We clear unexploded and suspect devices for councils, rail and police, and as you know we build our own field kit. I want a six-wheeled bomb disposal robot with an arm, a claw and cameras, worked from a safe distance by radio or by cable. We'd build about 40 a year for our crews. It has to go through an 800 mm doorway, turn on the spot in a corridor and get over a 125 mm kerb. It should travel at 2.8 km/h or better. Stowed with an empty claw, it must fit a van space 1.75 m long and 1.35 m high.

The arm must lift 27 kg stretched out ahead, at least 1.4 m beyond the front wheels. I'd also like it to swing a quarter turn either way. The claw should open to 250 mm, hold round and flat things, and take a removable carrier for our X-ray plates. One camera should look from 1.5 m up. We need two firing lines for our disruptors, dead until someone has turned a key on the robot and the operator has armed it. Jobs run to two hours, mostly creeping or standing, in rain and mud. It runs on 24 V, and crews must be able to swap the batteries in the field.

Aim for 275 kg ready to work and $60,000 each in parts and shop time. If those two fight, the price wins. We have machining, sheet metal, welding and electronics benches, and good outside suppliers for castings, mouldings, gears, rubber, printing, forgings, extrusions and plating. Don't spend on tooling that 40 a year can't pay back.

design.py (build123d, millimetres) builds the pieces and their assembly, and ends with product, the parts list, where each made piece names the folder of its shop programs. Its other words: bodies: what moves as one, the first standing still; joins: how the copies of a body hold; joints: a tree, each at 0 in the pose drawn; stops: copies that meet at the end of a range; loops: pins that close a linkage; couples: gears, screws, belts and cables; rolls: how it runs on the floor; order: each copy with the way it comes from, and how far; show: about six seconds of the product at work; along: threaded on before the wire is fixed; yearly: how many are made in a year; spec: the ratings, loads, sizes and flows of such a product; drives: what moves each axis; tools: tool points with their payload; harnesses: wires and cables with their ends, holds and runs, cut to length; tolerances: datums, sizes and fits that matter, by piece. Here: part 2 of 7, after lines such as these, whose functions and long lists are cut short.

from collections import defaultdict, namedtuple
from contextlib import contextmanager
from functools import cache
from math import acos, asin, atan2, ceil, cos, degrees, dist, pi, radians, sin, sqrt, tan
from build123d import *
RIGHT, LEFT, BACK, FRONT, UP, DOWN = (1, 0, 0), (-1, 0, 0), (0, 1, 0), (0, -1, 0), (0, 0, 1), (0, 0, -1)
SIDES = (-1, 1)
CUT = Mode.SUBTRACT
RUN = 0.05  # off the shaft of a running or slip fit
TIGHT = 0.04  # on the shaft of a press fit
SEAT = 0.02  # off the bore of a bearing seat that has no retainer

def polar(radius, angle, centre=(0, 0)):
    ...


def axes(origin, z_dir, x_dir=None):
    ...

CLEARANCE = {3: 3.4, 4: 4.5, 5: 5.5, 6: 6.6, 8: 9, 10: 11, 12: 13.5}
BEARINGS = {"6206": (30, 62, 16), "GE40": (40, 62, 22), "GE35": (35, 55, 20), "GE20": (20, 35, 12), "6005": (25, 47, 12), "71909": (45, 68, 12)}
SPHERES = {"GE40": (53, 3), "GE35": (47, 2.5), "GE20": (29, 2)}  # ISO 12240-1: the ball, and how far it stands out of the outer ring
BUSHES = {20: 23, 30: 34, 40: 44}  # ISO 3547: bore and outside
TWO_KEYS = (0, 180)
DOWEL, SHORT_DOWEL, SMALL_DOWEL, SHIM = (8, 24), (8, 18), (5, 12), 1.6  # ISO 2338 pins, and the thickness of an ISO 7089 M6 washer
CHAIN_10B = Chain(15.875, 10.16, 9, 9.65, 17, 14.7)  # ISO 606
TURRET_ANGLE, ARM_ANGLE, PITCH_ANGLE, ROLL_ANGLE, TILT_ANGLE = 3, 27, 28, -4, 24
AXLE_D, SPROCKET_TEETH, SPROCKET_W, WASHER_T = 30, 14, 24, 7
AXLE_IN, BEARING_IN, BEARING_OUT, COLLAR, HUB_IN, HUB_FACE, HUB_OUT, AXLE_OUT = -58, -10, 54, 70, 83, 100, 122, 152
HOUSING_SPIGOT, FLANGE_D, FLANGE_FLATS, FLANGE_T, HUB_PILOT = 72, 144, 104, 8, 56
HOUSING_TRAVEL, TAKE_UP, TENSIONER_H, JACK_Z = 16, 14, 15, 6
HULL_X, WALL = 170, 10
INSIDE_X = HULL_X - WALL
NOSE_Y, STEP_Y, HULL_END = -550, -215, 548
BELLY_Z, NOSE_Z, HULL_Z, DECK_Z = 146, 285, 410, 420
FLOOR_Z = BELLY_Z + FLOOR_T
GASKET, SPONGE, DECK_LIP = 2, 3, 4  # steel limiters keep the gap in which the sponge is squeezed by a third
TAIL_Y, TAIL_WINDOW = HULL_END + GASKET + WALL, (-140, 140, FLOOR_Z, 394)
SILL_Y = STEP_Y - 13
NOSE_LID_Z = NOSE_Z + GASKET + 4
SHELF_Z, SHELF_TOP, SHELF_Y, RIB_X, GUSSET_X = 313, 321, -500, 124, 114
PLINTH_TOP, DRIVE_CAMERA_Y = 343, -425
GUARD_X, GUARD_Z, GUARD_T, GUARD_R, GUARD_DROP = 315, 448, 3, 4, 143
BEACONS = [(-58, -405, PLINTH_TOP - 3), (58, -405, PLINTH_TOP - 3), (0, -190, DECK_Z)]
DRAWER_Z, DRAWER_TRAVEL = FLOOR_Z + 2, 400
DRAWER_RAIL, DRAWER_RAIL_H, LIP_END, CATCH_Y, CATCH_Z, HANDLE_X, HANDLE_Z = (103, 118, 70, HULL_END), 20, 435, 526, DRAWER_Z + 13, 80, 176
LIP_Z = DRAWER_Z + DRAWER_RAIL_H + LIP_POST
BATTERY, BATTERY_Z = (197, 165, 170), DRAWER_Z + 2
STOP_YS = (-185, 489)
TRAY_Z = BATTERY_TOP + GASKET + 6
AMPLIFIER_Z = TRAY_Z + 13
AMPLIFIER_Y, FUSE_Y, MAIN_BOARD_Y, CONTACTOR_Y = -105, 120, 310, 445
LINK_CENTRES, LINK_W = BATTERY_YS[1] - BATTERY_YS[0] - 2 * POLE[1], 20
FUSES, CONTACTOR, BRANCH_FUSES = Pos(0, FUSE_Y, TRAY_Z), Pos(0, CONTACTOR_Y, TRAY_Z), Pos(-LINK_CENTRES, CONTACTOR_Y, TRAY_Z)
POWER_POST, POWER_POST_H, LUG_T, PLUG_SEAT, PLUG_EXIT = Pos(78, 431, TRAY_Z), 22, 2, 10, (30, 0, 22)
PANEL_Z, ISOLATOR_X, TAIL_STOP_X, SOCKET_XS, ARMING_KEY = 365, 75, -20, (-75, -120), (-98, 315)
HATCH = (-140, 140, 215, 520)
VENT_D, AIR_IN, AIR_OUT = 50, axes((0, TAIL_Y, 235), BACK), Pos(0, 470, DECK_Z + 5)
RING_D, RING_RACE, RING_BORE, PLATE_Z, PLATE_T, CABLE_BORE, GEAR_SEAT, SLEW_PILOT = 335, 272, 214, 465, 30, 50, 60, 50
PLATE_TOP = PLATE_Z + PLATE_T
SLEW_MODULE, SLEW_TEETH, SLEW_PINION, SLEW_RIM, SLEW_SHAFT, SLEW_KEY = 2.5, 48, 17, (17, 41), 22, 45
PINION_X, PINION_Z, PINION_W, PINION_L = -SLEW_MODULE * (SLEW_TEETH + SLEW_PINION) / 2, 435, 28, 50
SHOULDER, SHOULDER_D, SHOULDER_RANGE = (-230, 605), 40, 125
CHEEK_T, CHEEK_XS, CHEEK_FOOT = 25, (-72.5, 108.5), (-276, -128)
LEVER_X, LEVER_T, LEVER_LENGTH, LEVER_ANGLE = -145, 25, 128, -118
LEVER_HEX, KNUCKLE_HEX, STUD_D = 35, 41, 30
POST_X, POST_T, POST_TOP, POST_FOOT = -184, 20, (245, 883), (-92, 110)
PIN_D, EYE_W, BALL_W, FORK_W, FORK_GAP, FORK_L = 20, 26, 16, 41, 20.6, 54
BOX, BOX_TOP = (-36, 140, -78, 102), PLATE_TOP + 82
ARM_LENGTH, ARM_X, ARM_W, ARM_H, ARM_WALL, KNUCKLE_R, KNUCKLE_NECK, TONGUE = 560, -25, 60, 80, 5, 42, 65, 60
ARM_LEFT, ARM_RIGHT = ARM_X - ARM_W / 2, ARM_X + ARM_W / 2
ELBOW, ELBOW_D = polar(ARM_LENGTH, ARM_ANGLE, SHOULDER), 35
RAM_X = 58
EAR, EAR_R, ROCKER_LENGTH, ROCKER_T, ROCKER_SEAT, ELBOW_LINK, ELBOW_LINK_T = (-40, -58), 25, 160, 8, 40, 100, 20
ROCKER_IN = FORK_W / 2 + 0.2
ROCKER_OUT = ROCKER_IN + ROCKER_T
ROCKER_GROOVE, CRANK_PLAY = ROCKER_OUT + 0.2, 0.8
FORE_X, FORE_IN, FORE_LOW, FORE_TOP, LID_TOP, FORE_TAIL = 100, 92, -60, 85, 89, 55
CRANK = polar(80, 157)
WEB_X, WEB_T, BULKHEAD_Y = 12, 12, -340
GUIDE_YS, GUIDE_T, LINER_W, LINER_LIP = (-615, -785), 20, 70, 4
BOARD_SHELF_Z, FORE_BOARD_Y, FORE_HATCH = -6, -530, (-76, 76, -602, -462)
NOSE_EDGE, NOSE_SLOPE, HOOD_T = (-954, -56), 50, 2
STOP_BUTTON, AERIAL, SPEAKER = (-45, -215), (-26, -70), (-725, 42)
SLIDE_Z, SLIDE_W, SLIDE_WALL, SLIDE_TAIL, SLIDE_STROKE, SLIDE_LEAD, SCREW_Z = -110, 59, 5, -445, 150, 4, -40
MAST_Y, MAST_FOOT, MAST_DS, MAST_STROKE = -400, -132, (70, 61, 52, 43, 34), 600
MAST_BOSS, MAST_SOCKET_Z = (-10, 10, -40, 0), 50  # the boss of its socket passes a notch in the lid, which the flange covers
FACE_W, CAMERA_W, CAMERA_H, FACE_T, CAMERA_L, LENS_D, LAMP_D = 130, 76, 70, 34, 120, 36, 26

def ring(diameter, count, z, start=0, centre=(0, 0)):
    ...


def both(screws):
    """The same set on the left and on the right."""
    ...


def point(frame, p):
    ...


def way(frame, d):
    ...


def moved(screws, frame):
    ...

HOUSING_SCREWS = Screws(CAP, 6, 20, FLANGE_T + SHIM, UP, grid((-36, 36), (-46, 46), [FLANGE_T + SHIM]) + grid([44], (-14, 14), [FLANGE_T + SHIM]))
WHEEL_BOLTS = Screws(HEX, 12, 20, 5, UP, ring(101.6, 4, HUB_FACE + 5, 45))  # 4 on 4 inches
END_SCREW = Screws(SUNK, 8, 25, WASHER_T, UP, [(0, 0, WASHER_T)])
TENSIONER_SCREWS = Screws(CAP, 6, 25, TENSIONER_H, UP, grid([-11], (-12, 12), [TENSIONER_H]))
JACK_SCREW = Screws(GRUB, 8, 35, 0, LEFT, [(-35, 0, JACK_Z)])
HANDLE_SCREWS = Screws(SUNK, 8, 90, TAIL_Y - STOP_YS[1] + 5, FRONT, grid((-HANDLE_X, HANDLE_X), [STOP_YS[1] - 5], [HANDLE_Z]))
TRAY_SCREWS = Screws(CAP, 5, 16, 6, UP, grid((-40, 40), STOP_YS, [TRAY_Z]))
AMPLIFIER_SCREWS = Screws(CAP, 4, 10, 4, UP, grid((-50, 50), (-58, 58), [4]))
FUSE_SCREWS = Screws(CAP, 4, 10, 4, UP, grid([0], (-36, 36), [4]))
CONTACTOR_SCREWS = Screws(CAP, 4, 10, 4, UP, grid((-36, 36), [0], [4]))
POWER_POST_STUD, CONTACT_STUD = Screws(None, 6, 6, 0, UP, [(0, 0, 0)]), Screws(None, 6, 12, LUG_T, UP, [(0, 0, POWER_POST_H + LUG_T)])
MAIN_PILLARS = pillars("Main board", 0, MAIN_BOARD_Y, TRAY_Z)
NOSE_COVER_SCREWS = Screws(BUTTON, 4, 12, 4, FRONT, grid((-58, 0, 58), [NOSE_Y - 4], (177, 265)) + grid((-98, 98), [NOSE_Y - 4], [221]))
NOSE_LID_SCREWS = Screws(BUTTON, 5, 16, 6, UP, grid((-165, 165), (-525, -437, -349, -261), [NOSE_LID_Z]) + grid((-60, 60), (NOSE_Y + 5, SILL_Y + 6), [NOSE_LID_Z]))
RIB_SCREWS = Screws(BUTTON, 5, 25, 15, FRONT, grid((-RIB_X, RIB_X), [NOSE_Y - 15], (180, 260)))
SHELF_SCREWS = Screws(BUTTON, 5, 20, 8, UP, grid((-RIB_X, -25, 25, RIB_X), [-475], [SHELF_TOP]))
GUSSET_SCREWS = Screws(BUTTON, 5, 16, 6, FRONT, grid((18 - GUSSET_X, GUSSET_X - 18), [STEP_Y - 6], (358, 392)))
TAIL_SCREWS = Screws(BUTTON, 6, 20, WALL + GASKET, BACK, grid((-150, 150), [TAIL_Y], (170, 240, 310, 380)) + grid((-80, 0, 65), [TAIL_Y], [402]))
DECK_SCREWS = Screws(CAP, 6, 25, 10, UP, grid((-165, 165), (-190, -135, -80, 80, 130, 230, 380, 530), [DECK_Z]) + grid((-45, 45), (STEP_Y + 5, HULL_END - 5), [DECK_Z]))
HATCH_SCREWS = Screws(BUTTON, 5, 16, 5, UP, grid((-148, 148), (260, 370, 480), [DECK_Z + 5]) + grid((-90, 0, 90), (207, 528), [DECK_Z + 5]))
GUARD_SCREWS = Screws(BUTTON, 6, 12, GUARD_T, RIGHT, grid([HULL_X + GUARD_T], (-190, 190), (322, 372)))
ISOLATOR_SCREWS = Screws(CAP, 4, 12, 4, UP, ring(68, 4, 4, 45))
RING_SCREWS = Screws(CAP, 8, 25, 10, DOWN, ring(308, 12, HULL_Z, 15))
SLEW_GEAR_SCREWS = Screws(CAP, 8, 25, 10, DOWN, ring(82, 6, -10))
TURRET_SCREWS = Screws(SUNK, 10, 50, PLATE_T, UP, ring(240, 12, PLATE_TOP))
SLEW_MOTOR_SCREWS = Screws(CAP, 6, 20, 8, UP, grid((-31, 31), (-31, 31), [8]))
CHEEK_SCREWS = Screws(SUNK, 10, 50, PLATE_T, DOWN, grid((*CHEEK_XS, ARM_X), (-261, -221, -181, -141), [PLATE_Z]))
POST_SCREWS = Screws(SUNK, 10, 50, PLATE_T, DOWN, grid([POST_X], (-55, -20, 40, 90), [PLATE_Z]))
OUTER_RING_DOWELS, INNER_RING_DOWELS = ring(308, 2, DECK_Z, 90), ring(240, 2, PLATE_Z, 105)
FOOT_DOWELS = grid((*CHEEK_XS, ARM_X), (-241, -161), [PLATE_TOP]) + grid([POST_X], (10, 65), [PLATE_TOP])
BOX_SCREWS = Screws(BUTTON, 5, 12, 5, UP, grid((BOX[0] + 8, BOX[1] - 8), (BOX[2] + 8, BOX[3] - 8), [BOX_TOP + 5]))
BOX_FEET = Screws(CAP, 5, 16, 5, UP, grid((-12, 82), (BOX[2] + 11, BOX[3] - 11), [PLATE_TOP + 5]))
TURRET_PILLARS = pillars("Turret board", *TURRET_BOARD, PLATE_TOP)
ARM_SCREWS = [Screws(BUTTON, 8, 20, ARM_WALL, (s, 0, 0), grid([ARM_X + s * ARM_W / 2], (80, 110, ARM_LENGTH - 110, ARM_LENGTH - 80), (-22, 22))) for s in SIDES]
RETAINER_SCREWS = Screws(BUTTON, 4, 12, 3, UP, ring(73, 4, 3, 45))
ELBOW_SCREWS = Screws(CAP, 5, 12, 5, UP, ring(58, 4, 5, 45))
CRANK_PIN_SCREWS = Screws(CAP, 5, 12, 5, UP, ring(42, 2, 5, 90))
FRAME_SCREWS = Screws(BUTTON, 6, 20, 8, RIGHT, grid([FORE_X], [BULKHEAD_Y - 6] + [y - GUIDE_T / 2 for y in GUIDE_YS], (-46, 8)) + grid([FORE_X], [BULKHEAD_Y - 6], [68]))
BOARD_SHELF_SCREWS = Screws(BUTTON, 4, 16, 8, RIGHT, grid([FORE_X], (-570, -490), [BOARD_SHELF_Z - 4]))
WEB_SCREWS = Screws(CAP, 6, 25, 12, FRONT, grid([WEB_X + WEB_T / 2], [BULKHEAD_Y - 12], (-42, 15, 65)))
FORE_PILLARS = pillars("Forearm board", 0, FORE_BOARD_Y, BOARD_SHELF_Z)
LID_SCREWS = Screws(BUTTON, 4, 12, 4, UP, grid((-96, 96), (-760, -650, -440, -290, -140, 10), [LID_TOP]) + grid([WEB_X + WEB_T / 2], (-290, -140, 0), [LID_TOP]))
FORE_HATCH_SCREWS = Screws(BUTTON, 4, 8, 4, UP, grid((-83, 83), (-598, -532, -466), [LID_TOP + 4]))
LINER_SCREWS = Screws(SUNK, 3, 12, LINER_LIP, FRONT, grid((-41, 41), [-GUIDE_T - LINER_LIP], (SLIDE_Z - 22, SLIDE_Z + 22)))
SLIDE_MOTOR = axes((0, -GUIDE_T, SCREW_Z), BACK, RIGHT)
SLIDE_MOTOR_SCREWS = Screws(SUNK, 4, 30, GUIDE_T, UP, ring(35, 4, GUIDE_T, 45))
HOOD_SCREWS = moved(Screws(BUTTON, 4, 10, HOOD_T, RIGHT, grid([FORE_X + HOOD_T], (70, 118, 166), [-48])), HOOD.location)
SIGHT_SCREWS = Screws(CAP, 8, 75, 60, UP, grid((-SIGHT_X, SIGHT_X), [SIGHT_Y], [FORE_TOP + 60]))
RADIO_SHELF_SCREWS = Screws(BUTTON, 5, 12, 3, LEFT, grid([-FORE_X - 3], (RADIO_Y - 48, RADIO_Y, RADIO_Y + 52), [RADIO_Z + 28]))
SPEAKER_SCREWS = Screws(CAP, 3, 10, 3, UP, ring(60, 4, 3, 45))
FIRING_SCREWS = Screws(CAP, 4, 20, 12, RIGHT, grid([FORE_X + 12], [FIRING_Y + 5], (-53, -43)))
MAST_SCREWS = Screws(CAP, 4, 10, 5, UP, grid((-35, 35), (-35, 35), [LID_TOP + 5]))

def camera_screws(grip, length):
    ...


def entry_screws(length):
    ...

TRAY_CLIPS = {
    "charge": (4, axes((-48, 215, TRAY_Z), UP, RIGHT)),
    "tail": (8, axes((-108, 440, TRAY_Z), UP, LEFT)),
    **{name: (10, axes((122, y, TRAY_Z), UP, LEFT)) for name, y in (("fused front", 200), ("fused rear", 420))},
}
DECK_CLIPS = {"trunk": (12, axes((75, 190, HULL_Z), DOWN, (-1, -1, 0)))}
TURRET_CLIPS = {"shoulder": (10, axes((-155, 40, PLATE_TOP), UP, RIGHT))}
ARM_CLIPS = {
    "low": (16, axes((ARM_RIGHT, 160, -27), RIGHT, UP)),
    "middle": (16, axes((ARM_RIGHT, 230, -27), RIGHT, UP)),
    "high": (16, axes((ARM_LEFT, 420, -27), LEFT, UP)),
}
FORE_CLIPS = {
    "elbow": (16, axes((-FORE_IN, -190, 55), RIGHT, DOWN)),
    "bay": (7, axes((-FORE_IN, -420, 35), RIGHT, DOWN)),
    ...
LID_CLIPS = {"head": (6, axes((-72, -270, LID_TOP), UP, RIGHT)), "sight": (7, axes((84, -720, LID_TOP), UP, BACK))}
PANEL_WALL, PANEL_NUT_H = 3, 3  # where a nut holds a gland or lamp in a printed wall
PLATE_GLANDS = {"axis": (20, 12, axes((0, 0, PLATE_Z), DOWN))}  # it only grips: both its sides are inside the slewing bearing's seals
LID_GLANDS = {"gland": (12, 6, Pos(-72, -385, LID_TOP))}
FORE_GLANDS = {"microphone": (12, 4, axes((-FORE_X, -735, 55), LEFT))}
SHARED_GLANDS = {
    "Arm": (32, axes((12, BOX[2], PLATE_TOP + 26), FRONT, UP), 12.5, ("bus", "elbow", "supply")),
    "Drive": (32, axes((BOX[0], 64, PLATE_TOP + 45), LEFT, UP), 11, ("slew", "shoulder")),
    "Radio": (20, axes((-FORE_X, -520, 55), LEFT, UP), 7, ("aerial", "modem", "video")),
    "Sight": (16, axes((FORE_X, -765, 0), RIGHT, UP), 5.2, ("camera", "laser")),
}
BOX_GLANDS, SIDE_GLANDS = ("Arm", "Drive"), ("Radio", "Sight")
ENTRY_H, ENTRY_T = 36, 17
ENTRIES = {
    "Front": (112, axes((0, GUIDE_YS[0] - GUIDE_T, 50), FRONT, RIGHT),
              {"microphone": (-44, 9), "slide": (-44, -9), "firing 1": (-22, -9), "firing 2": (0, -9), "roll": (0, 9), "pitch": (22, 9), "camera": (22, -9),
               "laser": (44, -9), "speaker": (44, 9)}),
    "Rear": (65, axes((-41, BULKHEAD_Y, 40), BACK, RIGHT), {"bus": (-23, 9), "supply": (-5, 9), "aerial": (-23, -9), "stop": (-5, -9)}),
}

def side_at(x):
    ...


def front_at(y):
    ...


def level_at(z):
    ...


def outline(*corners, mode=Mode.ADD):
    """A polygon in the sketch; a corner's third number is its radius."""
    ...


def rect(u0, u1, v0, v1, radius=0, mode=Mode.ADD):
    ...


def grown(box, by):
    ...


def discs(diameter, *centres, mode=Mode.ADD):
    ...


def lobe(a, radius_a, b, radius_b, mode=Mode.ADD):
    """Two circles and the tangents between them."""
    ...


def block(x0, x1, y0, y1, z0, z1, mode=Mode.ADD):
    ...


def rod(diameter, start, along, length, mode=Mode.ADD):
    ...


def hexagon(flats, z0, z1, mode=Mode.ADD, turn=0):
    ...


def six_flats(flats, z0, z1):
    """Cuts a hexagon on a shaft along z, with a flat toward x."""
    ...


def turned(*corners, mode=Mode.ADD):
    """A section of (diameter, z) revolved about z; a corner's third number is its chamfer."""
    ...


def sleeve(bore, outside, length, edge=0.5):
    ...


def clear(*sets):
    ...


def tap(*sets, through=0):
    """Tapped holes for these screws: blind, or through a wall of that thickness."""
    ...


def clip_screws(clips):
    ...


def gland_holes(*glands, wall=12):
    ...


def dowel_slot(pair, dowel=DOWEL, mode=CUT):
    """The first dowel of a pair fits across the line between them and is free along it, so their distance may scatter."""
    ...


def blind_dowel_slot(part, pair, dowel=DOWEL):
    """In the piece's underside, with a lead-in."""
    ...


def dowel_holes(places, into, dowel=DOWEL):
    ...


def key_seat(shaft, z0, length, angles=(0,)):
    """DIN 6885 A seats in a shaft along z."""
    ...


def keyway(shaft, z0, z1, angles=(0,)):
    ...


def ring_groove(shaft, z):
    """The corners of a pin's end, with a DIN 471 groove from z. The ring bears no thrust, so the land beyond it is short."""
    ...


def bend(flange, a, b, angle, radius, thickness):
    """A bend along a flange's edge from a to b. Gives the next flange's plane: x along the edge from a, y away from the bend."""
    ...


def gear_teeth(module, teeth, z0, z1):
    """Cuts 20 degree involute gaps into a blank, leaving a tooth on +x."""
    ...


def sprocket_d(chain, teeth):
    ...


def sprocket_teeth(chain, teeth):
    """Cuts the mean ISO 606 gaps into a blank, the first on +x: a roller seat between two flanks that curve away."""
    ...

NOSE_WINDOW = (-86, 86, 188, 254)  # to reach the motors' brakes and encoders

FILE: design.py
def make_hull_sill():
    """It carries the rear edge of the nose lid's gasket"""
    with BuildPart() as part:
        block(-INSIDE_X, INSIDE_X, SILL_Y, STEP_Y + WALL, NOSE_Z - WALL, NOSE_Z)
        tap(NOSE_LID_SCREWS, through=WALL)
    return part.part


AMPLIFIER = Pos(0, AMPLIFIER_Y, AMPLIFIER_Z)


def make_amplifier_shelf():
    """It leads the amplifier's heat to the hull"""
    with BuildPart() as part:
        with BuildSketch(level_at(AMPLIFIER_Z - 6)):
            rect(-40, 40, STEP_Y + WALL, AMPLIFIER_Y)
            rect(-60, 60, AMPLIFIER_Y - 68, AMPLIFIER_Y + 68, 6)
        extrude(amount=6)
        tap(moved(AMPLIFIER_SCREWS, AMPLIFIER), through=6)
    return part.part


def make_tail_frame():
    """The battery drawer slides out through it"""
    _, x, _, top = TAIL_WINDOW
    with BuildPart() as part:
        with BuildSketch(front_at(HULL_END)):
            outline((-INSIDE_X, FLOOR_Z), (-x, FLOOR_Z), (-x, top, 5), (x, top, 5), (x, FLOOR_Z), (INSIDE_X, FLOOR_Z), (INSIDE_X, HULL_Z), (-INSIDE_X, HULL_Z))
        extrude(amount=WALL)
        tap(TAIL_SCREWS, through=WALL)
        tap(DECK_SCREWS, through=HULL_Z - top)
    return part.part


TAIL_RIM = (-HULL_X, HULL_X, BELLY_Z, HULL_Z - 0.5)


def make_tail_plate():
    """The front of the battery drawer"""
    with BuildPart() as part:
        with BuildSketch(front_at(TAIL_Y)):
            rect(*TAIL_RIM, 3)
            discs(50, (ISOLATOR_X, PANEL_Z), mode=CUT)
            discs(22, (TAIL_STOP_X, PANEL_Z), ARMING_KEY, mode=CUT)  # M22 x 1.5
            discs(20, *[(x, PANEL_Z) for x in SOCKET_XS], mode=CUT)  # M20 x 1.5
        extrude(amount=WALL)
        rod(VENT_D + 0.4, AIR_IN.position, FRONT, WALL, CUT)
        tap(moved(ISOLATOR_SCREWS, axes((ISOLATOR_X, TAIL_Y, PANEL_Z), BACK, RIGHT)), through=WALL)
        clear(TAIL_SCREWS, HANDLE_SCREWS)
    return part.part


def gasket(plane, rim, opening, screws, radii=(10, 10)):
    """Drawn at its free thickness, with a hole for each screw's limiter."""
    with BuildPart() as part:
        with BuildSketch(plane):
            rect(*rim, radii[0])
            rect(*opening, radii[1], CUT)
            discs(screws.d + 3, *[tuple(plane.to_local_coords(p)) for p in screws.seats], mode=CUT)
        extrude(amount=SPONGE)
    return part.part


def make_tail_gasket():
    return gasket(front_at(HULL_END + SPONGE), TAIL_RIM, TAIL_WINDOW, TAIL_SCREWS, (3, 5))


def make_deck():
    with BuildPart() as part:
        with BuildSketch(level_at(HULL_Z)):
            rect(-HULL_X - DECK_LIP, HULL_X + DECK_LIP, STEP_Y, HULL_END + DECK_LIP, 2)
            rect(10 - GUSSET_X, GUSSET_X - 10, STEP_Y - DECK_LIP, 0, 2)
            rect(*HATCH, 15, CUT)
            discs(GEAR_SEAT, mode=CUT)
            discs(12, BEACONS[2], mode=CUT)
            dowel_slot(OUTER_RING_DOWELS)
            discs(DOWEL[0], OUTER_RING_DOWELS[1], mode=CUT)
        extrude(amount=DECK_Z - HULL_Z)
        clear(DECK_SCREWS, RING_SCREWS, moved(SLEW_GEAR_SCREWS, Pos(0, 0, DECK_Z)))
        tap(HATCH_SCREWS, *clip_screws(DECK_CLIPS), through=10)
    return part.part


def hatch(plane, opening, rim, thickness, screws):
    with BuildPart() as part:
        with BuildSketch(plane):
            rect(*grown(opening, rim), 10)
        extrude(amount=thickness)
        clear(screws)
    return part.part


def make_deck_hatch():
    plate = hatch(level_at(DECK_Z + GASKET), HATCH, 17, 3, HATCH_SCREWS)
    with BuildPart() as part:
        add(plate)
        rod(VENT_D + 0.4, AIR_OUT.position, DOWN, 3, CUT)
    return part.part


def make_deck_gasket():
    return gasket(level_at(DECK_Z), grown(HATCH, 17), HATCH, HATCH_SCREWS)


def make_nose_cover():
    return hatch(front_at(NOSE_Y - GASKET), NOSE_WINDOW, 29, 2, NOSE_COVER_SCREWS)


def make_nose_gasket():
    return gasket(front_at(NOSE_Y), grown(NOSE_WINDOW, 29), NOSE_WINDOW, NOSE_COVER_SCREWS)


def make_nose_lid():
    with BuildPart() as part:
        with BuildSketch(level_at(NOSE_Z + GASKET)):
            rect(-HULL_X - 2, HULL_X + 2, NOSE_Y, STEP_Y - 0.5, 2)
            rect(10 - RIB_X, RIB_X - 10, NOSE_Y - 2, STEP_Y - 10, 1.5)
        extrude(amount=4)
        clear(NOSE_LID_SCREWS)
    return part.part


def make_lid_gasket():
    return gasket(level_at(NOSE_Z), (-HULL_X - 2, HULL_X + 2, NOSE_Y, STEP_Y), (2 - INSIDE_X, INSIDE_X - 2, NOSE_Y + 12, SILL_Y - 2), NOSE_LID_SCREWS, (2, 5))


def make_nose_rib():
    with BuildPart() as part:
        with BuildSketch(side_at(RIB_X - 5)):
            outline((NOSE_Y - 15, BELLY_Z, 8), (NOSE_Y, BELLY_Z), (NOSE_Y, NOSE_LID_Z), (-440, NOSE_LID_Z), (-440, SHELF_Z), (NOSE_Y - 15, SHELF_Z, 20))
        extrude(amount=10)
        clear(RIB_SCREWS)
        tap(SHELF_SCREWS)
    return part.part


def make_shelf_block():
    with BuildPart() as part:
        with BuildSketch(level_at(NOSE_LID_Z)):
            rect(-41, 41, SHELF_Y, SHELF_Y + 50, 4)
        extrude(amount=SHELF_Z - NOSE_LID_Z)
        tap(SHELF_SCREWS)
    return part.part


DRIVE_CAMERA = Pos(0, DRIVE_CAMERA_Y, PLINTH_TOP + CAMERA_H / 2)
DRIVE_CAMERA_SCREWS = moved(camera_screws(PLINTH_TOP - SHELF_Z, 40), DRIVE_CAMERA)


def make_camera_shelf():
    with BuildPart() as part:
        with BuildSketch(level_at(SHELF_Z)):
            outline((-152, SHELF_Y, 12), (152, SHELF_Y, 12), (152, STEP_Y), (-152, STEP_Y))
        extrude(amount=SHELF_TOP - SHELF_Z)
        clear(SHELF_SCREWS, DRIVE_CAMERA_SCREWS)
    return part.part


def make_gusset():
    with BuildPart() as part:
        with BuildSketch(side_at(GUSSET_X - 5)):
            outline((-450, SHELF_TOP), (STEP_Y, SHELF_TOP), (STEP_Y, DECK_Z), (STEP_Y - 30, DECK_Z, 20), (-450, SHELF_TOP + 12, 6))
        extrude(amount=10)
    return part.part


def make_gusset_foot():
    """Screwed from outside, so that the shelf and the nose lid come off with the deck in place"""
    with BuildPart() as part:
        block(GUSSET_X - 31, GUSSET_X - 5, STEP_Y - 6, STEP_Y, 346, 404)
        clear(GUSSET_SCREWS)
    return part.part


def make_camera_plinth():
    with BuildPart() as part:
        with BuildSketch(level_at(SHELF_TOP)):
            outline((-82, DRIVE_CAMERA_Y, 10), (82, DRIVE_CAMERA_Y, 10), (82, STEP_Y - 0.5), (-82, STEP_Y - 0.5))
            rect(-42, 42, -300, STEP_Y - 15, 10, CUT)
        extrude(amount=BEACONS[0][2] - SHELF_TOP)
        block(-CAMERA_W / 2, CAMERA_W / 2, DRIVE_CAMERA_Y, -310, BEACONS[0][2], PLINTH_TOP)
        for x, y, z in BEACONS[:2]:  # a wire duct from each lamp to the hull
            block(x - 10, x + 10, y - 10, STEP_Y, SHELF_TOP, z - PANEL_WALL, CUT)
            rod(12.4, (x, y, z), DOWN, 6, CUT)
        clear(DRIVE_CAMERA_SCREWS)
    return part.part


def make_wheel_guard():
    t, r = GUARD_T, GUARD_R
    inner, outer, end = 200, GUARD_X - r - t, -STEP_Y - r - t
    top, drop, foot = level_at(GUARD_Z - t), GUARD_DROP - r - t, HULL_X + r + t
    with BuildPart() as part:
        with BuildSketch(top):
            rect(inner, outer, -end, end)
        extrude(amount=t)
        for a, b, angle, length in (((inner, 2 - end), (inner, end - 2), -45, 32), ((outer, end - 2), (outer, 2 - end), -90, 18)):
            with BuildSketch(bend(top, a, b, angle, r, t)):
                rect(0, dist(a, b), 0, length)
            extrude(amount=t)
        # The rear flap with its foot; the front one is its mirror image.
        flap = bend(top, (inner + 2, end), (outer - 2, end), -90, r, t)
        flap = Plane(flap.location * Pos(-inner - 2, 0))
        with BuildSketch(flap):
            outline((inner + 2, 0), (outer - 2, 0), (outer - 2, 3), (GUARD_X, 3), (GUARD_X, drop, 20), (foot, drop), (foot, 22), (inner - 4, 3), (inner + 2, 3))
        extrude(amount=t)
        with BuildSketch(bend(flap, (foot, drop - 85), (foot, drop), -90, r, t)):
            outline((0, 0), (85, 0), (85, 30, 6), (0, 30, 6))
        extrude(amount=t)
        split(bisect_by=Plane.XZ, keep=Keep.BOTTOM)
        mirror(about=Plane.XZ)
        clear(GUARD_SCREWS)
    return part.part


def make_battery_tray():
    """Its nose finds the rails, its rims carry the open drawer, and the catch drops into a notch of the right one"""
    rim = LIP_Z - DRAWER_Z - 4.5
    half, y0, y1, base = BATTERY[0] / 2, STOP_YS[0] - 12, CATCH_Y + 12, level_at(DRAWER_Z)
    edge = [(half - 12, y0 - 28, 5), (half + 4, y0 - 6), (half + 4, y0 - 3), (half - 3, y0 - 3), (half - 3, y0), (half, y0), (half, y1)]
    with BuildPart() as part:
        with BuildSketch(base):
            outline(*edge, *[(-x, *rest) for x, *rest in reversed(edge)])
        extrude(amount=2)
        for a, b in (((-half, y0), (-half, y1)), ((half, y1), (half, y0))):
            with BuildSketch(bend(base, a, b, 90, 2, 2)):
                outline((0, 0), (y1 - y0, 0), (y1 - y0, rim, 5), (20, rim, 20), (0, rim - 6, 5))
            extrude(amount=2)
        with BuildSketch(side_at(half)):
            rect(CATCH_Y - DRAWER_TRAVEL - 2, CATCH_Y - DRAWER_TRAVEL + 10, CATCH_Z - 2.5, CATCH_Z + 2.5, 2)
        extrude(amount=4, mode=CUT)
    return part.part


def make_battery_stop():
    with BuildPart() as part:
        with BuildSketch(front_at(STOP_YS[0] + 5)):
            outline((-92, BATTERY_Z), (92, BATTERY_Z), (92, 200, 10), (56, TRAY_Z - 6), (-56, TRAY_Z - 6), (-92, 200, 10))
            outline((-58, 190, 10), (58, 190, 10), (30, 298, 10), (-30, 298, 10), mode=CUT)
        extrude(amount=10)
        tap(TRAY_SCREWS)
        clear(moved(HANDLE_SCREWS, Pos(0, STOP_YS[0] - STOP_YS[1], 0)))
    return part.part


def make_drawer_standoff():
    return sleeve(CLEARANCE[8], 20, TAIL_Y - WALL - STOP_YS[1] - 5)


def make_battery_pad():
    with BuildPart() as part:
        with BuildSketch(level_at(TRAY_Z - 6 - SPONGE)):
            rect(-25, 25, STOP_YS[0] + 15, STOP_YS[1] - 15, 3)
        extrude(amount=SPONGE)
    return part.part


def make_battery_link():
    with BuildPart() as part:
        with BuildSketch():
            SlotCenterToCenter(LINK_CENTRES, LINK_W, rotation=90)
            discs(CLEARANCE[6], (0, -LINK_CENTRES / 2), (0, LINK_CENTRES / 2), mode=CUT)
        extrude(amount=2)
    return part.part


def make_link_cover():
    """z = 0 under the link, where a barb in each long wall catches"""
    inside, wall, foot, roof = LINK_W + 0.6, 1.4, -4, 7
    with BuildPart() as part:
        for more, mode in ((wall, Mode.ADD), (0, CUT)):
            with BuildSketch(level_at(foot)):
                SlotCenterToCenter(LINK_CENTRES, inside + 2 * more, rotation=90)
            extrude(amount=roof + more - foot, mode=mode)
        fillet(part.faces().sort_by(Axis.Z)[-1].edges(), 1)
        with BuildSketch(Plane.XZ):
            outline((inside / 2 + 0.5, -0.1), (LINK_W / 2 - 0.5, -0.1), (LINK_W / 2 - 0.5, -0.9), (inside / 2 + 0.5, foot))
            mirror(about=Plane.YZ)
        extrude(amount=8, both=True)
    return part.part


def make_electronics_tray():
    """It also holds the batteries down, and its wings carry the leads that travel with the drawer."""
    y0, y1, wing = STOP_YS[0] - 10, STOP_YS[1] + 10, 132
    with BuildPart() as part:
        with BuildSketch(level_at(TRAY_Z - 6)):
            corners = ((-60, y0), (60, y0), (60, 185), (wing, 185), (wing, 215), (60, 215), (60, 400), (wing, 400), (wing, y1), (-wing, y1), (-wing, 400), (-60, 400))
            outline(*[(*corner, 6) for corner in corners])
        extrude(amount=6)
        clear(TRAY_SCREWS)
        tap(moved(FUSE_SCREWS, FUSES), moved(FUSE_SCREWS, BRANCH_FUSES), moved(CONTACTOR_SCREWS, CONTACTOR), MAIN_PILLARS, through=6)
        tap(moved(POWER_POST_STUD, POWER_POST), *clip_screws(TRAY_CLIPS), through=6)
    return part.part


# ---------------------------------------------------------------- Axles and chain drive
def make_axle_housing():
    """A bearing goes in from each end, against a land that keeps the spacer on the axis."""
    _, outside, width = BEARINGS["6206"]
    seat, land = outside - SEAT, BEARING_IN + width
    with BuildPart() as part:
        turned((seat, BEARING_IN - 3, 0.8), (HOUSING_SPIGOT, BEARING_IN - 3, 1), (HOUSING_SPIGOT, 0), (FLANGE_D, 0, 0.5), (FLANGE_D, FLANGE_T, 0.5), (74, FLANGE_T),
               (74, COLLAR + 12, 1), (seat, COLLAR + 12, 0.8), (seat, BEARING_OUT), (54, BEARING_OUT), (54, BEARING_OUT - 2), (39, BEARING_OUT - 2, 1),
               (39, land + 2, 1), (54, land + 2), (54, land), (seat, land))
        with BuildSketch():
            discs(FLANGE_D + 2)
            Rectangle(FLANGE_FLATS, FLANGE_D + 4, mode=CUT)
            with Locations(*[p[:2] for p in HOUSING_SCREWS.seats]):
                SlotCenterToCenter(HOUSING_TRAVEL, CLEARANCE[6], rotation=90)
        extrude(amount=FLANGE_T, mode=CUT)
    return part.part


def make_axle():
    with BuildPart() as part:
        turned((0, AXLE_IN + 0.5), (AXLE_D - 0.03, AXLE_IN + 0.5, 1), (AXLE_D - 0.03, BEARING_IN - 0.5), (AXLE_D, BEARING_IN), (AXLE_D, COLLAR), (40, COLLAR, 0.5),
               (40, HUB_IN, 1), (AXLE_D - 0.03, HUB_IN), (AXLE_D - 0.03, HUB_OUT - 6, 1), (16.4, HUB_OUT - 6), (16.4, HUB_OUT - 1), (20, HUB_OUT - 1),
               (20, AXLE_OUT, 1.8), (0, AXLE_OUT))
        key_seat(AXLE_D, AXLE_IN + 2, 45, TWO_KEYS)
        key_seat(AXLE_D, HUB_IN + 3, 28, TWO_KEYS)
        tap(moved(END_SCREW, axes((0, 0, AXLE_IN), DOWN)))
    return part.part


def make_axle_inner_spacer():
    return sleeve(AXLE_D + 0.2, 38, BEARING_OUT - BEARING_IN - 16)


def make_sprocket_spacer():
    with BuildPart() as part:
        add(sleeve(AXLE_D + 0.2, 44, SPROCKET_W))
        keyway(AXLE_D, 0, SPROCKET_W, TWO_KEYS)
    return part.part


def make_wheel_sprocket():
    tip, tooth = sprocket_d(CHAIN_10B, SPROCKET_TEETH), CHAIN_10B.tooth
    with BuildPart() as part:
        turned((AXLE_D, 0, 0.5), (tip, 0, 1), (tip, tooth, 1), (48, tooth), (48, SPROCKET_W - 4, 1), (40, SPROCKET_W - 4), (40, SPROCKET_W), (AXLE_D, SPROCKET_W, 0.5))
        sprocket_teeth(CHAIN_10B, SPROCKET_TEETH)
        keyway(AXLE_D, 0, SPROCKET_W, TWO_KEYS)
    return part.part


def make_end_washer():
    with BuildPart() as part:
        turned((0, 0), (46, 0, 0.5), (46, WASHER_T, 2), (0, WASHER_T))
        clear(END_SCREW)
    return part.part


def make_wheel_hub():
    with BuildPart() as part:
        turned((AXLE_D, HUB_IN, 0.8), (HUB_PILOT, HUB_IN, 1), (HUB_PILOT, HUB_FACE - 12), (124, HUB_FACE - 12, 1), (124, HUB_FACE, 1), (HUB_PILOT - 0.2, HUB_FACE),
               (HUB_PILOT - 0.2, HUB_OUT, 2), (AXLE_D, HUB_OUT, 0.8))
        keyway(AXLE_D, HUB_IN, HUB_OUT, TWO_KEYS)
        tap(WHEEL_BOLTS, through=12)
    return part.part


def make_chain_tensioner():
    """The block of a jack screw, whose tip is on x = 0."""
    with BuildPart() as part:
        with BuildSketch():
            rect(-19, -3, -20, 20, 3)
        extrude(amount=TENSIONER_H)
        clear(TENSIONER_SCREWS)
        tap(JACK_SCREW)
    return part.part


# ---------------------------------------------------------------- Turret and shoulder
def make_slew_gear():
    tip, (low, high) = SLEW_MODULE * (SLEW_TEETH + 2), SLEW_RIM
    with BuildPart() as part:
        turned((CABLE_BORE, -8, 2), (GEAR_SEAT - RUN, -8, 1), (GEAR_SEAT - RUN, 0), (100, 0, 0.5), (100, low), (tip, low, 0.5), (tip, high, 0.5), (CABLE_BORE, high, 2))
        gear_teeth(SLEW_MODULE, SLEW_TEETH, low, high)
        tap(SLEW_GEAR_SCREWS)
    return part.part


def make_slew_pinion():
    tip, hub = SLEW_MODULE * (SLEW_PINION + 2), PINION_L - PINION_W
    with BuildPart() as part:
        turned((SLEW_SHAFT, 0, 0.5), (35, 0, 0.5), (35, hub), (tip, hub, 0.5), (tip, PINION_L, 0.5), (SLEW_SHAFT, PINION_L, 0.5))
        gear_teeth(SLEW_MODULE, SLEW_PINION, hub, PINION_L)
        keyway(SLEW_SHAFT, 0, PINION_L)
        rod(4, (0, 0, hub / 2), LEFT, 18, CUT)
    return part.part


def make_turret_plate():
    """The shoulder actuator's thrust closes through it, from the post to the cheeks."""
    toe, heel = POST_FOOT[0] - 13, POST_FOOT[1] + 8
    with BuildPart() as part:
        with BuildSketch(level_at(PLATE_Z)):
            outline((-108, -280, 12), (124, -280, 12), (124, -150, 40), (170, -70, 100), (170, 70, 160), (70, 170, 160), (-70, 170, 100), (POST_X - 18, heel, 16),
                    (POST_X - 18, toe, 12), (-108, toe, 15))
            discs(SLEW_PILOT, (PINION_X, 0), mode=CUT)
            discs(DOWEL[0], INNER_RING_DOWELS[1], *FOOT_DOWELS, mode=CUT)
        extrude(amount=PLATE_T)
        blind_dowel_slot(part, INNER_RING_DOWELS)
        gland_holes(*PLATE_GLANDS.values(), wall=PLATE_T)
        clear(TURRET_SCREWS, CHEEK_SCREWS, POST_SCREWS)
        tap(moved(SLEW_MOTOR_SCREWS, Pos(PINION_X, 0, PLATE_TOP)), BOX_FEET, TURRET_PILLARS, *clip_screws(TURRET_CLIPS))
    return part.part


def shoulder_cheek(x, side):
    _, seat, width = BEARINGS["GE40"]
    (y, z), (toe, heel) = SHOULDER, CHEEK_FOOT
    with BuildPart() as part:
        with BuildSketch(side_at(x - CHEEK_T / 2)):
            outline((toe, PLATE_TOP), (heel, PLATE_TOP), (heel, PLATE_TOP + 36, 15), (y + 30, z + 46, 44), (toe, z + 46, 44))
            discs(seat - 6, SHOULDER, mode=CUT)
        extrude(amount=CHEEK_T)
        rod(seat - SEAT, (x + side * CHEEK_T / 2, y, z), (-side, 0, 0), width, CUT)
        lead_in(part, seat - SEAT, (x + side * CHEEK_T / 2, y, z))
        tap(CHEEK_SCREWS)
        dowel_holes(FOOT_DOWELS, UP)
    return part.part


def lead_in(part, diameter, *centres, size=0.5):
    """Chamfers the mouths of a bore."""
    rims = [e for e in part.edges().filter_by(GeomType.CIRCLE) if abs(2 * e.radius - diameter) < 0.01]
    chamfer([e for e in rims if any((e.arc_center - Vector(c)).length < 0.01 for c in centres)], size)


def make_left_cheek():
    return shoulder_cheek(CHEEK_XS[0], -1)


def make_right_cheek():
    return shoulder_cheek(CHEEK_XS[1], 1)


def make_shoulder_stop():
    """The knuckle lies on one flank at each end of its range, so that no jolt can spring the lever toward its dead centre"""
    (y, z), (toe, heel) = SHOULDER, CHEEK_FOOT
    rear, front = ([polar(along, angle, polar(KNUCKLE_R + 0.1, angle + turn, SHOULDER)) for along in (70, 30)]
                   for angle, turn in ((ARM_ANGLE, -90), (ARM_ANGLE + SHOULDER_RANGE, 90)))
    with BuildPart() as part:
        with BuildSketch(side_at(ARM_X - CHEEK_T / 2)):
            outline((toe, PLATE_TOP), (heel, PLATE_TOP), (heel, z - 45, 15), *rear, (y, z - 58, 25), *front[::-1], (y - 92, z - 24, 10), (toe, PLATE_TOP + 15, 15))
        extrude(amount=CHEEK_T)
        tap(CHEEK_SCREWS)
        dowel_holes(FOOT_DOWELS, UP)
    return part.part


def make_actuator_post():
    (y, z), (toe, heel) = POST_TOP, POST_FOOT
    with BuildPart() as part:
        with BuildSketch(side_at(POST_X - POST_T / 2)):
            outline((toe, PLATE_TOP), (heel, PLATE_TOP), (y + 82, z - 105, 80), (y + 30, z + 24, 22), (y - 28, z + 24, 22), (y - 10, z - 80, 25), (toe, PLATE_TOP + 8))
            outline((0, PLATE_TOP + 42, 10), (105, PLATE_TOP + 42, 10), (225, 722, 8), mode=CUT)
            discs(BUSHES[PIN_D], POST_TOP, mode=CUT)
        extrude(amount=POST_T)
        lead_in(part, BUSHES[PIN_D], (POST_X + POST_T / 2, y, z))
        tap(POST_SCREWS)
        dowel_holes(FOOT_DOWELS, UP)
    return part.part


def make_post_pin():
    """With spanner flats on its head and an M16 end; z = 0 under the head."""
    length = FORK_W + 0.2
    with BuildPart() as part:
        turned((0, -8), (30, -8, 1), (30, 0), (PIN_D - RUN, 0), (PIN_D - RUN, length, 0.5), (13, length), (13, length + 3), (16, length + 3),
               (16, length + 22, 1.5), (0, length + 22))
        block(-12, 12, -15, 15, -8, length + 22, Mode.INTERSECT)
    return part.part

def make_crank_pin():
    """z = 0 on the forearm's right side."""
    with BuildPart() as part:
        turned((0, 5), (56, 5, 1), (56, 0), (PIN_D - RUN, 0), (PIN_D - RUN, WEB_X - FORE_X, 1), (0, WEB_X - FORE_X))
        block(-16, 16, -28, 28, WEB_X - FORE_X, 5, Mode.INTERSECT)
        clear(CRANK_PIN_SCREWS)
    return part.part


def make_crank_spacer():
    return sleeve(PIN_D + 0.2, 28, FORE_IN - RAM_X - ELBOW_LINK_T / 2 - CRANK_PLAY)


# Along the shoulder shaft, from the lever's outer face
BALL_START, SHAFT_LENGTH = (x + s * (CHEEK_T / 2 + SPHERES["GE40"][1]) - LEVER_X for s, x in zip(SIDES, CHEEK_XS))
HEXAGONS = [(LEVER_HEX + TIGHT, 0, LEVER_T + 1), (KNUCKLE_HEX + TIGHT, ARM_LEFT - LEVER_X, ARM_RIGHT - LEVER_X)]
LEVER_HEX_TURN = (30 + ARM_ANGLE - LEVER_ANGLE) % 60


def make_shoulder_shaft():
    with BuildPart() as part:
        d, (_, start, end) = SHOULDER_D - RUN, HEXAGONS[1]
        turned((0, 0.5), (d, 0.5, 2.8), (d, start), (47, start + 3.5), (47, end - 3.5), (d, end), (d, SHAFT_LENGTH, 1), (0, SHAFT_LENGTH))
        for sizes in HEXAGONS:
            six_flats(*sizes)
        tap(moved(END_SCREW, axes((0, 0, 0), DOWN)), moved(END_SCREW, Pos(0, 0, SHAFT_LENGTH)))
    return part.part


def make_shoulder_spacer():
    return sleeve(SHOULDER_D + 0.2, 48, 20)


def make_shoulder_ring():
    return sleeve(SHOULDER_D + 0.2, 48, 5)


def make_lever_spacer():
    return sleeve(SHOULDER_D + 0.2, 48, BALL_START - LEVER_T)


def make_shoulder_lever():
    with BuildPart() as part:
        with BuildSketch():
            lobe((0, 0), 40, (LEVER_LENGTH, 0), 25)
            discs(STUD_D, (LEVER_LENGTH, 0), mode=CUT)
        extrude(amount=LEVER_T)
        hexagon(LEVER_HEX, 0, LEVER_T, CUT, LEVER_HEX_TURN)
    return part.part


STUD_REACH = LEVER_X - POST_X + BALL_W / 2


def make_lever_stud():
    with BuildPart() as part:
        turned((0, 0.5 - LEVER_T), (STUD_D + TIGHT, 0.5 - LEVER_T, 1), (STUD_D + TIGHT, 0), (38, 0), (38, STUD_REACH - BALL_W, 6), (PIN_D - RUN, STUD_REACH - BALL_W),
               (PIN_D - RUN, STUD_REACH, 0.5), (13, STUD_REACH), (13, STUD_REACH + 3), (16, STUD_REACH + 3), (16, STUD_REACH + 22, 1.5), (0, STUD_REACH + 22))
        tap(moved(END_SCREW, axes((0, 0, -LEVER_T), DOWN)))
    return part.part


def make_turret_box():
    with BuildPart() as part:
        with BuildSketch(level_at(PLATE_TOP)):
            rect(*BOX, 8)
            rect(*grown(BOX, -6), 4, CUT)
            with Locations(*[p[:2] for p in BOX_SCREWS.seats]):
                RectangleRounded(14, 14, 6)
        extrude(amount=BOX_TOP - PLATE_TOP)
        for seat in BOX_FEET.seats:
            rod(15, seat, DOWN, 5)
        for x, y, _ in BOX_SCREWS.seats:
            rod(6, (x, y, BOX_TOP), DOWN, 10, CUT)
        clear(BOX_FEET)
        for d, at, *_ in map(SHARED_GLANDS.get, BOX_GLANDS):
            rod(d + 0.4, at.position, way(at, DOWN), PANEL_WALL, CUT)
            rod(d + 12, point(at, (0, 0, -PANEL_WALL)), way(at, DOWN), 6, CUT)
    return part.part


def make_turret_lid():
    return hatch(level_at(BOX_TOP + GASKET), BOX, 1, 3, BOX_SCREWS)


def make_turret_gasket():
    return gasket(level_at(BOX_TOP), BOX, grown(BOX, -6), BOX_SCREWS, (8, 24))


# ---------------------------------------------------------------- Upper arm
def make_arm_tube():
    with BuildPart() as part:
        with BuildSketch(front_at(ARM_LENGTH - KNUCKLE_NECK)):
            with Locations((ARM_X, 0)):
                RectangleRounded(ARM_W, ARM_H, 8)
                RectangleRounded(ARM_W - 2 * ARM_WALL, ARM_H - 2 * ARM_WALL, 8 - ARM_WALL, mode=CUT)
        extrude(amount=ARM_LENGTH - 2 * KNUCKLE_NECK)
        clear(*ARM_SCREWS)
        tap(*clip_screws(ARM_CLIPS), through=ARM_WALL)
    return part.part


def knuckle(y, toward):
    """A round-nosed end of the upper arm. Its hollow tongue is bedded in the tube in epoxy, which fills the extrusion's tolerance."""
    neck, less = y + toward * KNUCKLE_NECK, 2 * ARM_WALL + 0.6
    with BuildPart(mode=Mode.PRIVATE) as part:
        with BuildSketch(side_at(ARM_LEFT)):
            discs(2 * KNUCKLE_R, (y, 0))
            rect(*sorted((y, neck)), -KNUCKLE_R, KNUCKLE_R)
        extrude(amount=ARM_W)
        with BuildSketch(Plane((ARM_X, neck, 0), RIGHT, (0, toward, 0))):
            RectangleRounded(ARM_W - less, ARM_H - less, 4)
        extrude(amount=TONGUE)
        chamfer(part.faces().sort_by(Axis((0, 0, 0), (0, toward, 0)))[-1].edges(), 1)
        rod(28, (ARM_X, neck + toward * TONGUE, 0), (0, -toward, 0), TONGUE, CUT)
        tap(*ARM_SCREWS)
    return part.part


def make_shoulder_knuckle():
    with BuildPart() as part:
        add(knuckle(0, 1))
        with BuildSketch(side_at(ARM_LEFT)):
            RegularPolygon(KNUCKLE_HEX / 2, 6, major_radius=False, rotation=30)
        extrude(amount=ARM_W, mode=CUT)
    return part.part


RETAINER = axes((ARM_LEFT, ARM_LENGTH, 0), LEFT, UP)
ELBOW_LIP = 43  # keeps the inner spacer and the ring on the axis until the shaft is in


def make_elbow_knuckle():
    seat, ear = BEARINGS["GE35"][1], (ARM_LENGTH + EAR[0], EAR[1])
    with BuildPart() as part:
        add(knuckle(ARM_LENGTH, -1))
        with BuildSketch(side_at(ARM_LEFT)):
            lobe((ARM_LENGTH, 0), KNUCKLE_R, ear, EAR_R)
            rect(ear[0] - EAR_R, ear[0], ear[1], 0)
        extrude(amount=ARM_W)
        rod(STUD_D, (ARM_LEFT, *ear), RIGHT, ARM_W, CUT)
        rod(ELBOW_LIP, RETAINER.position, RIGHT, ARM_W, CUT)
        rod(seat, RETAINER.position, RIGHT, ARM_W - 4, CUT)
        lead_in(part, seat, RETAINER.position)
        tap(moved(RETAINER_SCREWS, RETAINER))
    return part.part


def make_elbow_retainer():
    with BuildPart() as part:
        with BuildSketch():
            discs(2 * KNUCKLE_R)
            discs(49, mode=CUT)
        extrude(amount=3)
        clear(RETAINER_SCREWS)
    return part.part


ELBOW_RING_W, ELBOW_PROUD = BEARINGS["GE35"][2], SPHERES["GE35"][1]
ELBOW_GAP = ARM_W - 4 - 2 * ELBOW_RING_W


def make_elbow_outer_spacer():
    return sleeve(ELBOW_LIP, 54.8, ELBOW_GAP)


def make_elbow_inner_spacer():
    return sleeve(ELBOW_D + 0.2, 42, ELBOW_GAP - 2 * ELBOW_PROUD)


def make_elbow_ring():
    return sleeve(ELBOW_D + 0.2, 42, WEB_X - ARM_RIGHT - ELBOW_PROUD + 3.7)


def make_elbow_shaft():
    """z = 0 on the forearm's left side; it runs through the web into the right side."""
    step, end = ELBOW_PROUD - FORE_X - ARM_LEFT, -2 * FORE_X
    with BuildPart() as part:
        turned((0, 5), (70, 5, 1), (70, 0), (42 - RUN, 0), (42 - RUN, step, 0.5), (ELBOW_D - RUN, step), (ELBOW_D - RUN, end, 1), (0, end))
        clear(ELBOW_SCREWS)
    return part.part


def make_elbow_rocker():
    """Bowed round the elbow's shaft"""
    knee, tip = (70, 46), (ROCKER_LENGTH, 0)
    with BuildPart() as part:
        with BuildSketch():
            lobe((0, 0), 28, knee, 22)
            lobe(knee, 22, tip, 20)
            discs(46, (knee[0], 0), mode=CUT)
            discs(ROCKER_SEAT, mode=CUT)
            discs(PIN_D, tip, mode=CUT)
        extrude(amount=ROCKER_T)
    return part.part


def make_rocker_sleeve():
    """Pressed into both rockers, which it holds apart."""
    bore, seat = BUSHES[STUD_D], ROCKER_SEAT + TIGHT
    with BuildPart() as part:
        turned((bore, -ROCKER_OUT, 0.5), (seat, -ROCKER_OUT, 0.5), (seat, -ROCKER_IN), (46, -ROCKER_IN), (46, ROCKER_IN), (seat, ROCKER_IN), (seat, ROCKER_OUT, 0.5),
               (bore, ROCKER_OUT, 0.5))
    return part.part


def make_rocker_stud():
    """z = 0 in the actuator's plane."""
    foot, collar = ARM_LEFT - RAM_X + 1, ARM_RIGHT - RAM_X
    with BuildPart() as part:
        turned((0, foot), (STUD_D + TIGHT, foot, 1), (STUD_D + TIGHT, collar), (38, collar), (38, -ROCKER_OUT - 0.1, 0.5), (STUD_D - RUN, -ROCKER_OUT - 0.1),
               *ring_groove(STUD_D, ROCKER_GROOVE))
    return part.part


def make_rocker_pin():
    """z = 0 in the actuator's plane."""
    with BuildPart() as part:
        turned((0, -ROCKER_OUT - 2.5), (26, -ROCKER_OUT - 2.5, 0.5), (26, -ROCKER_OUT), (PIN_D - RUN, -ROCKER_OUT), *ring_groove(PIN_D, ROCKER_GROOVE))
    return part.part


def make_elbow_link():
    with BuildPart() as part:
        with BuildSketch():
            lobe((0, 0), 21, (ELBOW_LINK, 0), 21)
            discs(BUSHES[PIN_D], (0, 0), (ELBOW_LINK, 0), mode=CUT)
        extrude(amount=ELBOW_LINK_T)
        lead_in(part, BUSHES[PIN_D], (0, 0, ELBOW_LINK_T), (ELBOW_LINK, 0, ELBOW_LINK_T))
    return part.part


# ---------------------------------------------------------------- Forearm
ELBOW_SHAFT = axes((-FORE_X, 0, 0), LEFT, UP)
CRANK_PIN_SEAT = axes((FORE_X, *CRANK), RIGHT, UP)
SPEAKER_SEAT = axes((FORE_IN, *SPEAKER), LEFT, UP)


def under_hood(z, depth=33):
    """The point at that height which lies so far under the hood's slope."""
    slope = radians(NOSE_SLOPE)
    return NOSE_EDGE[0] + (z - NOSE_EDGE[1]) / tan(slope) + depth / sin(slope), z


def forearm_side(side):
    with BuildPart(mode=Mode.PRIVATE) as part:
        with BuildSketch(side_at(min(side * FORE_X, side * FORE_IN))):
            outline((*under_hood(FORE_LOW), 4), (FORE_TAIL, FORE_LOW, 55), (FORE_TAIL, FORE_TOP, 20), under_hood(FORE_TOP))
        extrude(amount=FORE_X - FORE_IN)
        clear(*both(FRAME_SCREWS), *both(BOARD_SHELF_SCREWS))
        tap(*both(HOOD_SCREWS), *both(FIRING_SCREWS), *clip_screws(FORE_CLIPS), through=8)
        tap(LID_SCREWS)
        gland_holes(*FORE_GLANDS.values(), *[(d, 0, at) for d, at, *_ in map(SHARED_GLANDS.get, SIDE_GLANDS)])
    return part.part


def make_left_forearm_side():
    with BuildPart() as part:
        add(forearm_side(-1))
        rod(42, ELBOW_SHAFT.position, RIGHT, 8, CUT)
        tap(moved(ELBOW_SCREWS, ELBOW_SHAFT), RADIO_SHELF_SCREWS, through=8)
    return part.part


def make_right_forearm_side():
    with BuildPart() as part:
        add(forearm_side(1))
        with BuildSketch(side_at(FORE_IN)):
            discs(ELBOW_D)
            discs(PIN_D, CRANK)
            discs(9, SPEAKER, *ring(30, 6, 0, centre=SPEAKER))  # speaker grille
        extrude(amount=8, mode=CUT)
        tap(moved(SPEAKER_SCREWS, SPEAKER_SEAT), moved(CRANK_PIN_SCREWS, CRANK_PIN_SEAT), through=8)
    return part.part


def make_forearm_web():
    with BuildPart() as part:
        with BuildSketch(side_at(WEB_X)):
            outline((BULKHEAD_Y, FORE_LOW), (-70, FORE_LOW), (-8, -46), (18, 0), (18, FORE_TOP, 6), (BULKHEAD_Y, FORE_TOP))
            discs(96)  # the rocker's stud goes round it
            rect(-305, -175, -32, 55, 15, CUT)
            discs(ELBOW_D, mode=CUT)
            discs(PIN_D, CRANK, mode=CUT)
        extrude(amount=WEB_T)
        tap(WEB_SCREWS, LID_SCREWS)
        tap(*clip_screws(FORE_CLIPS), through=WEB_T)
    return part.part


def entry_seat(name, frame=Location()):
    length, at, _ = ENTRIES[name]
    with BuildSketch(Plane(frame * at), mode=Mode.PRIVATE) as opening:
        RectangleRounded(length, ENTRY_H, 6)
    extrude(opening.sketch, amount=-GUIDE_T, mode=CUT)
    tap(moved(entry_screws(length), frame * at), through=GUIDE_T)


def make_forearm_bulkhead():
    with BuildPart() as part:
        with BuildSketch(front_at(BULKHEAD_Y)):
            rect(-FORE_IN, FORE_IN, FORE_LOW, FORE_TOP)
        extrude(amount=12)
        entry_seat("Rear")
        clear(WEB_SCREWS)
        tap(*both(FRAME_SCREWS))
    return part.part


def make_guide_frame():
    """y = 0 on its rear face."""
    with BuildPart() as part:
        with BuildSketch(front_at(0)):
            outline((-FORE_IN, FORE_TOP), (-FORE_IN, FORE_LOW), (-50, FORE_LOW, 12), (-50, SLIDE_Z - 46, 14), (50, SLIDE_Z - 46, 14), (50, FORE_LOW, 12),
                    (FORE_IN, FORE_LOW), (FORE_IN, FORE_TOP))
            with Locations((0, SLIDE_Z)):
                RectangleRounded(LINER_W, LINER_W, 9, mode=CUT)
            discs(22, (0, SCREW_Z), mode=CUT)
        extrude(amount=GUIDE_T)
        entry_seat("Front", Pos(0, -GUIDE_YS[0], 0))
        clear(moved(SLIDE_MOTOR_SCREWS, SLIDE_MOTOR))
        tap(*[moved(s, Pos(0, -GUIDE_YS[1], 0)) for s in (*both(FRAME_SCREWS), SIGHT_SCREWS)], LINER_SCREWS)
    return part.part


def make_guide_liner():
    with BuildPart() as part:
        with BuildSketch(Plane((0, 0, SLIDE_Z), RIGHT, FRONT)):
            RectangleRounded(LINER_W - 0.3, LINER_W - 0.3, 9)
        extrude(amount=GUIDE_T)
        with BuildSketch(Plane((0, -GUIDE_T, SLIDE_Z), RIGHT, FRONT)):
            RectangleRounded(96, 80, 10)
        extrude(amount=LINER_LIP)
        with BuildSketch(Plane((0, 0, SLIDE_Z), RIGHT, FRONT)):
            RectangleRounded(SLIDE_W + 0.3, SLIDE_W + 0.3, 6.2)
        extrude(amount=GUIDE_T + LINER_LIP, mode=CUT)
        chamfer(part.faces().sort_by(Axis.Y)[0].inner_wires()[0].edges(), 1)
        clear(LINER_SCREWS)
    return part.part


def make_board_shelf():
    """The floor of the sealed electronics bay; it also steadies the mast."""
    with BuildPart() as part:
        with BuildSketch(level_at(BOARD_SHELF_Z - 8)):
            rect(-FORE_IN, FORE_IN, GUIDE_YS[0], BULKHEAD_Y - 12)
            discs(MAST_DS[0] + 0.5, (0, MAST_Y), mode=CUT)
        extrude(amount=8)
        tap(*both(BOARD_SHELF_SCREWS))
        tap(FORE_PILLARS, *clip_screws(FORE_CLIPS), through=8)
    return part.part


def make_forearm_lid():
    with BuildPart() as part:
        with BuildSketch(level_at(FORE_TOP)):
            outline((-FORE_X, 35, 6), (-FORE_X, -800, 6), (-72, -837, 6), (72, -837, 6), (FORE_X, -800, 6), (FORE_X, 35, 6))
            rect(-CAMERA_W / 2 - 1, CAMERA_W / 2 + 1, -850, -821, 2, CUT)
            rect(*FORE_HATCH, 10, CUT)
            discs(MAST_DS[0] + 0.5, (0, MAST_Y), mode=CUT)
            with Locations((0, MAST_Y)):
                rect(*grown(MAST_BOSS, 1), 1.5, CUT)
            discs(22, STOP_BUTTON, mode=CUT)  # M22 x 1.5
            discs(12, AERIAL, mode=CUT)
        extrude(amount=LID_TOP - FORE_TOP)
        gland_holes(*LID_GLANDS.values())
        clear(LID_SCREWS, SIGHT_SCREWS)
        tap(FORE_HATCH_SCREWS, moved(MAST_SCREWS, Pos(0, MAST_Y, 0)), *clip_screws(LID_CLIPS), through=4)
    return part.part


def make_forearm_hatch():
    return hatch(level_at(LID_TOP + GASKET), FORE_HATCH, 14, 2, FORE_HATCH_SCREWS)


def make_forearm_gasket():
    return gasket(level_at(LID_TOP), grown(FORE_HATCH, 14), FORE_HATCH, FORE_HATCH_SCREWS)
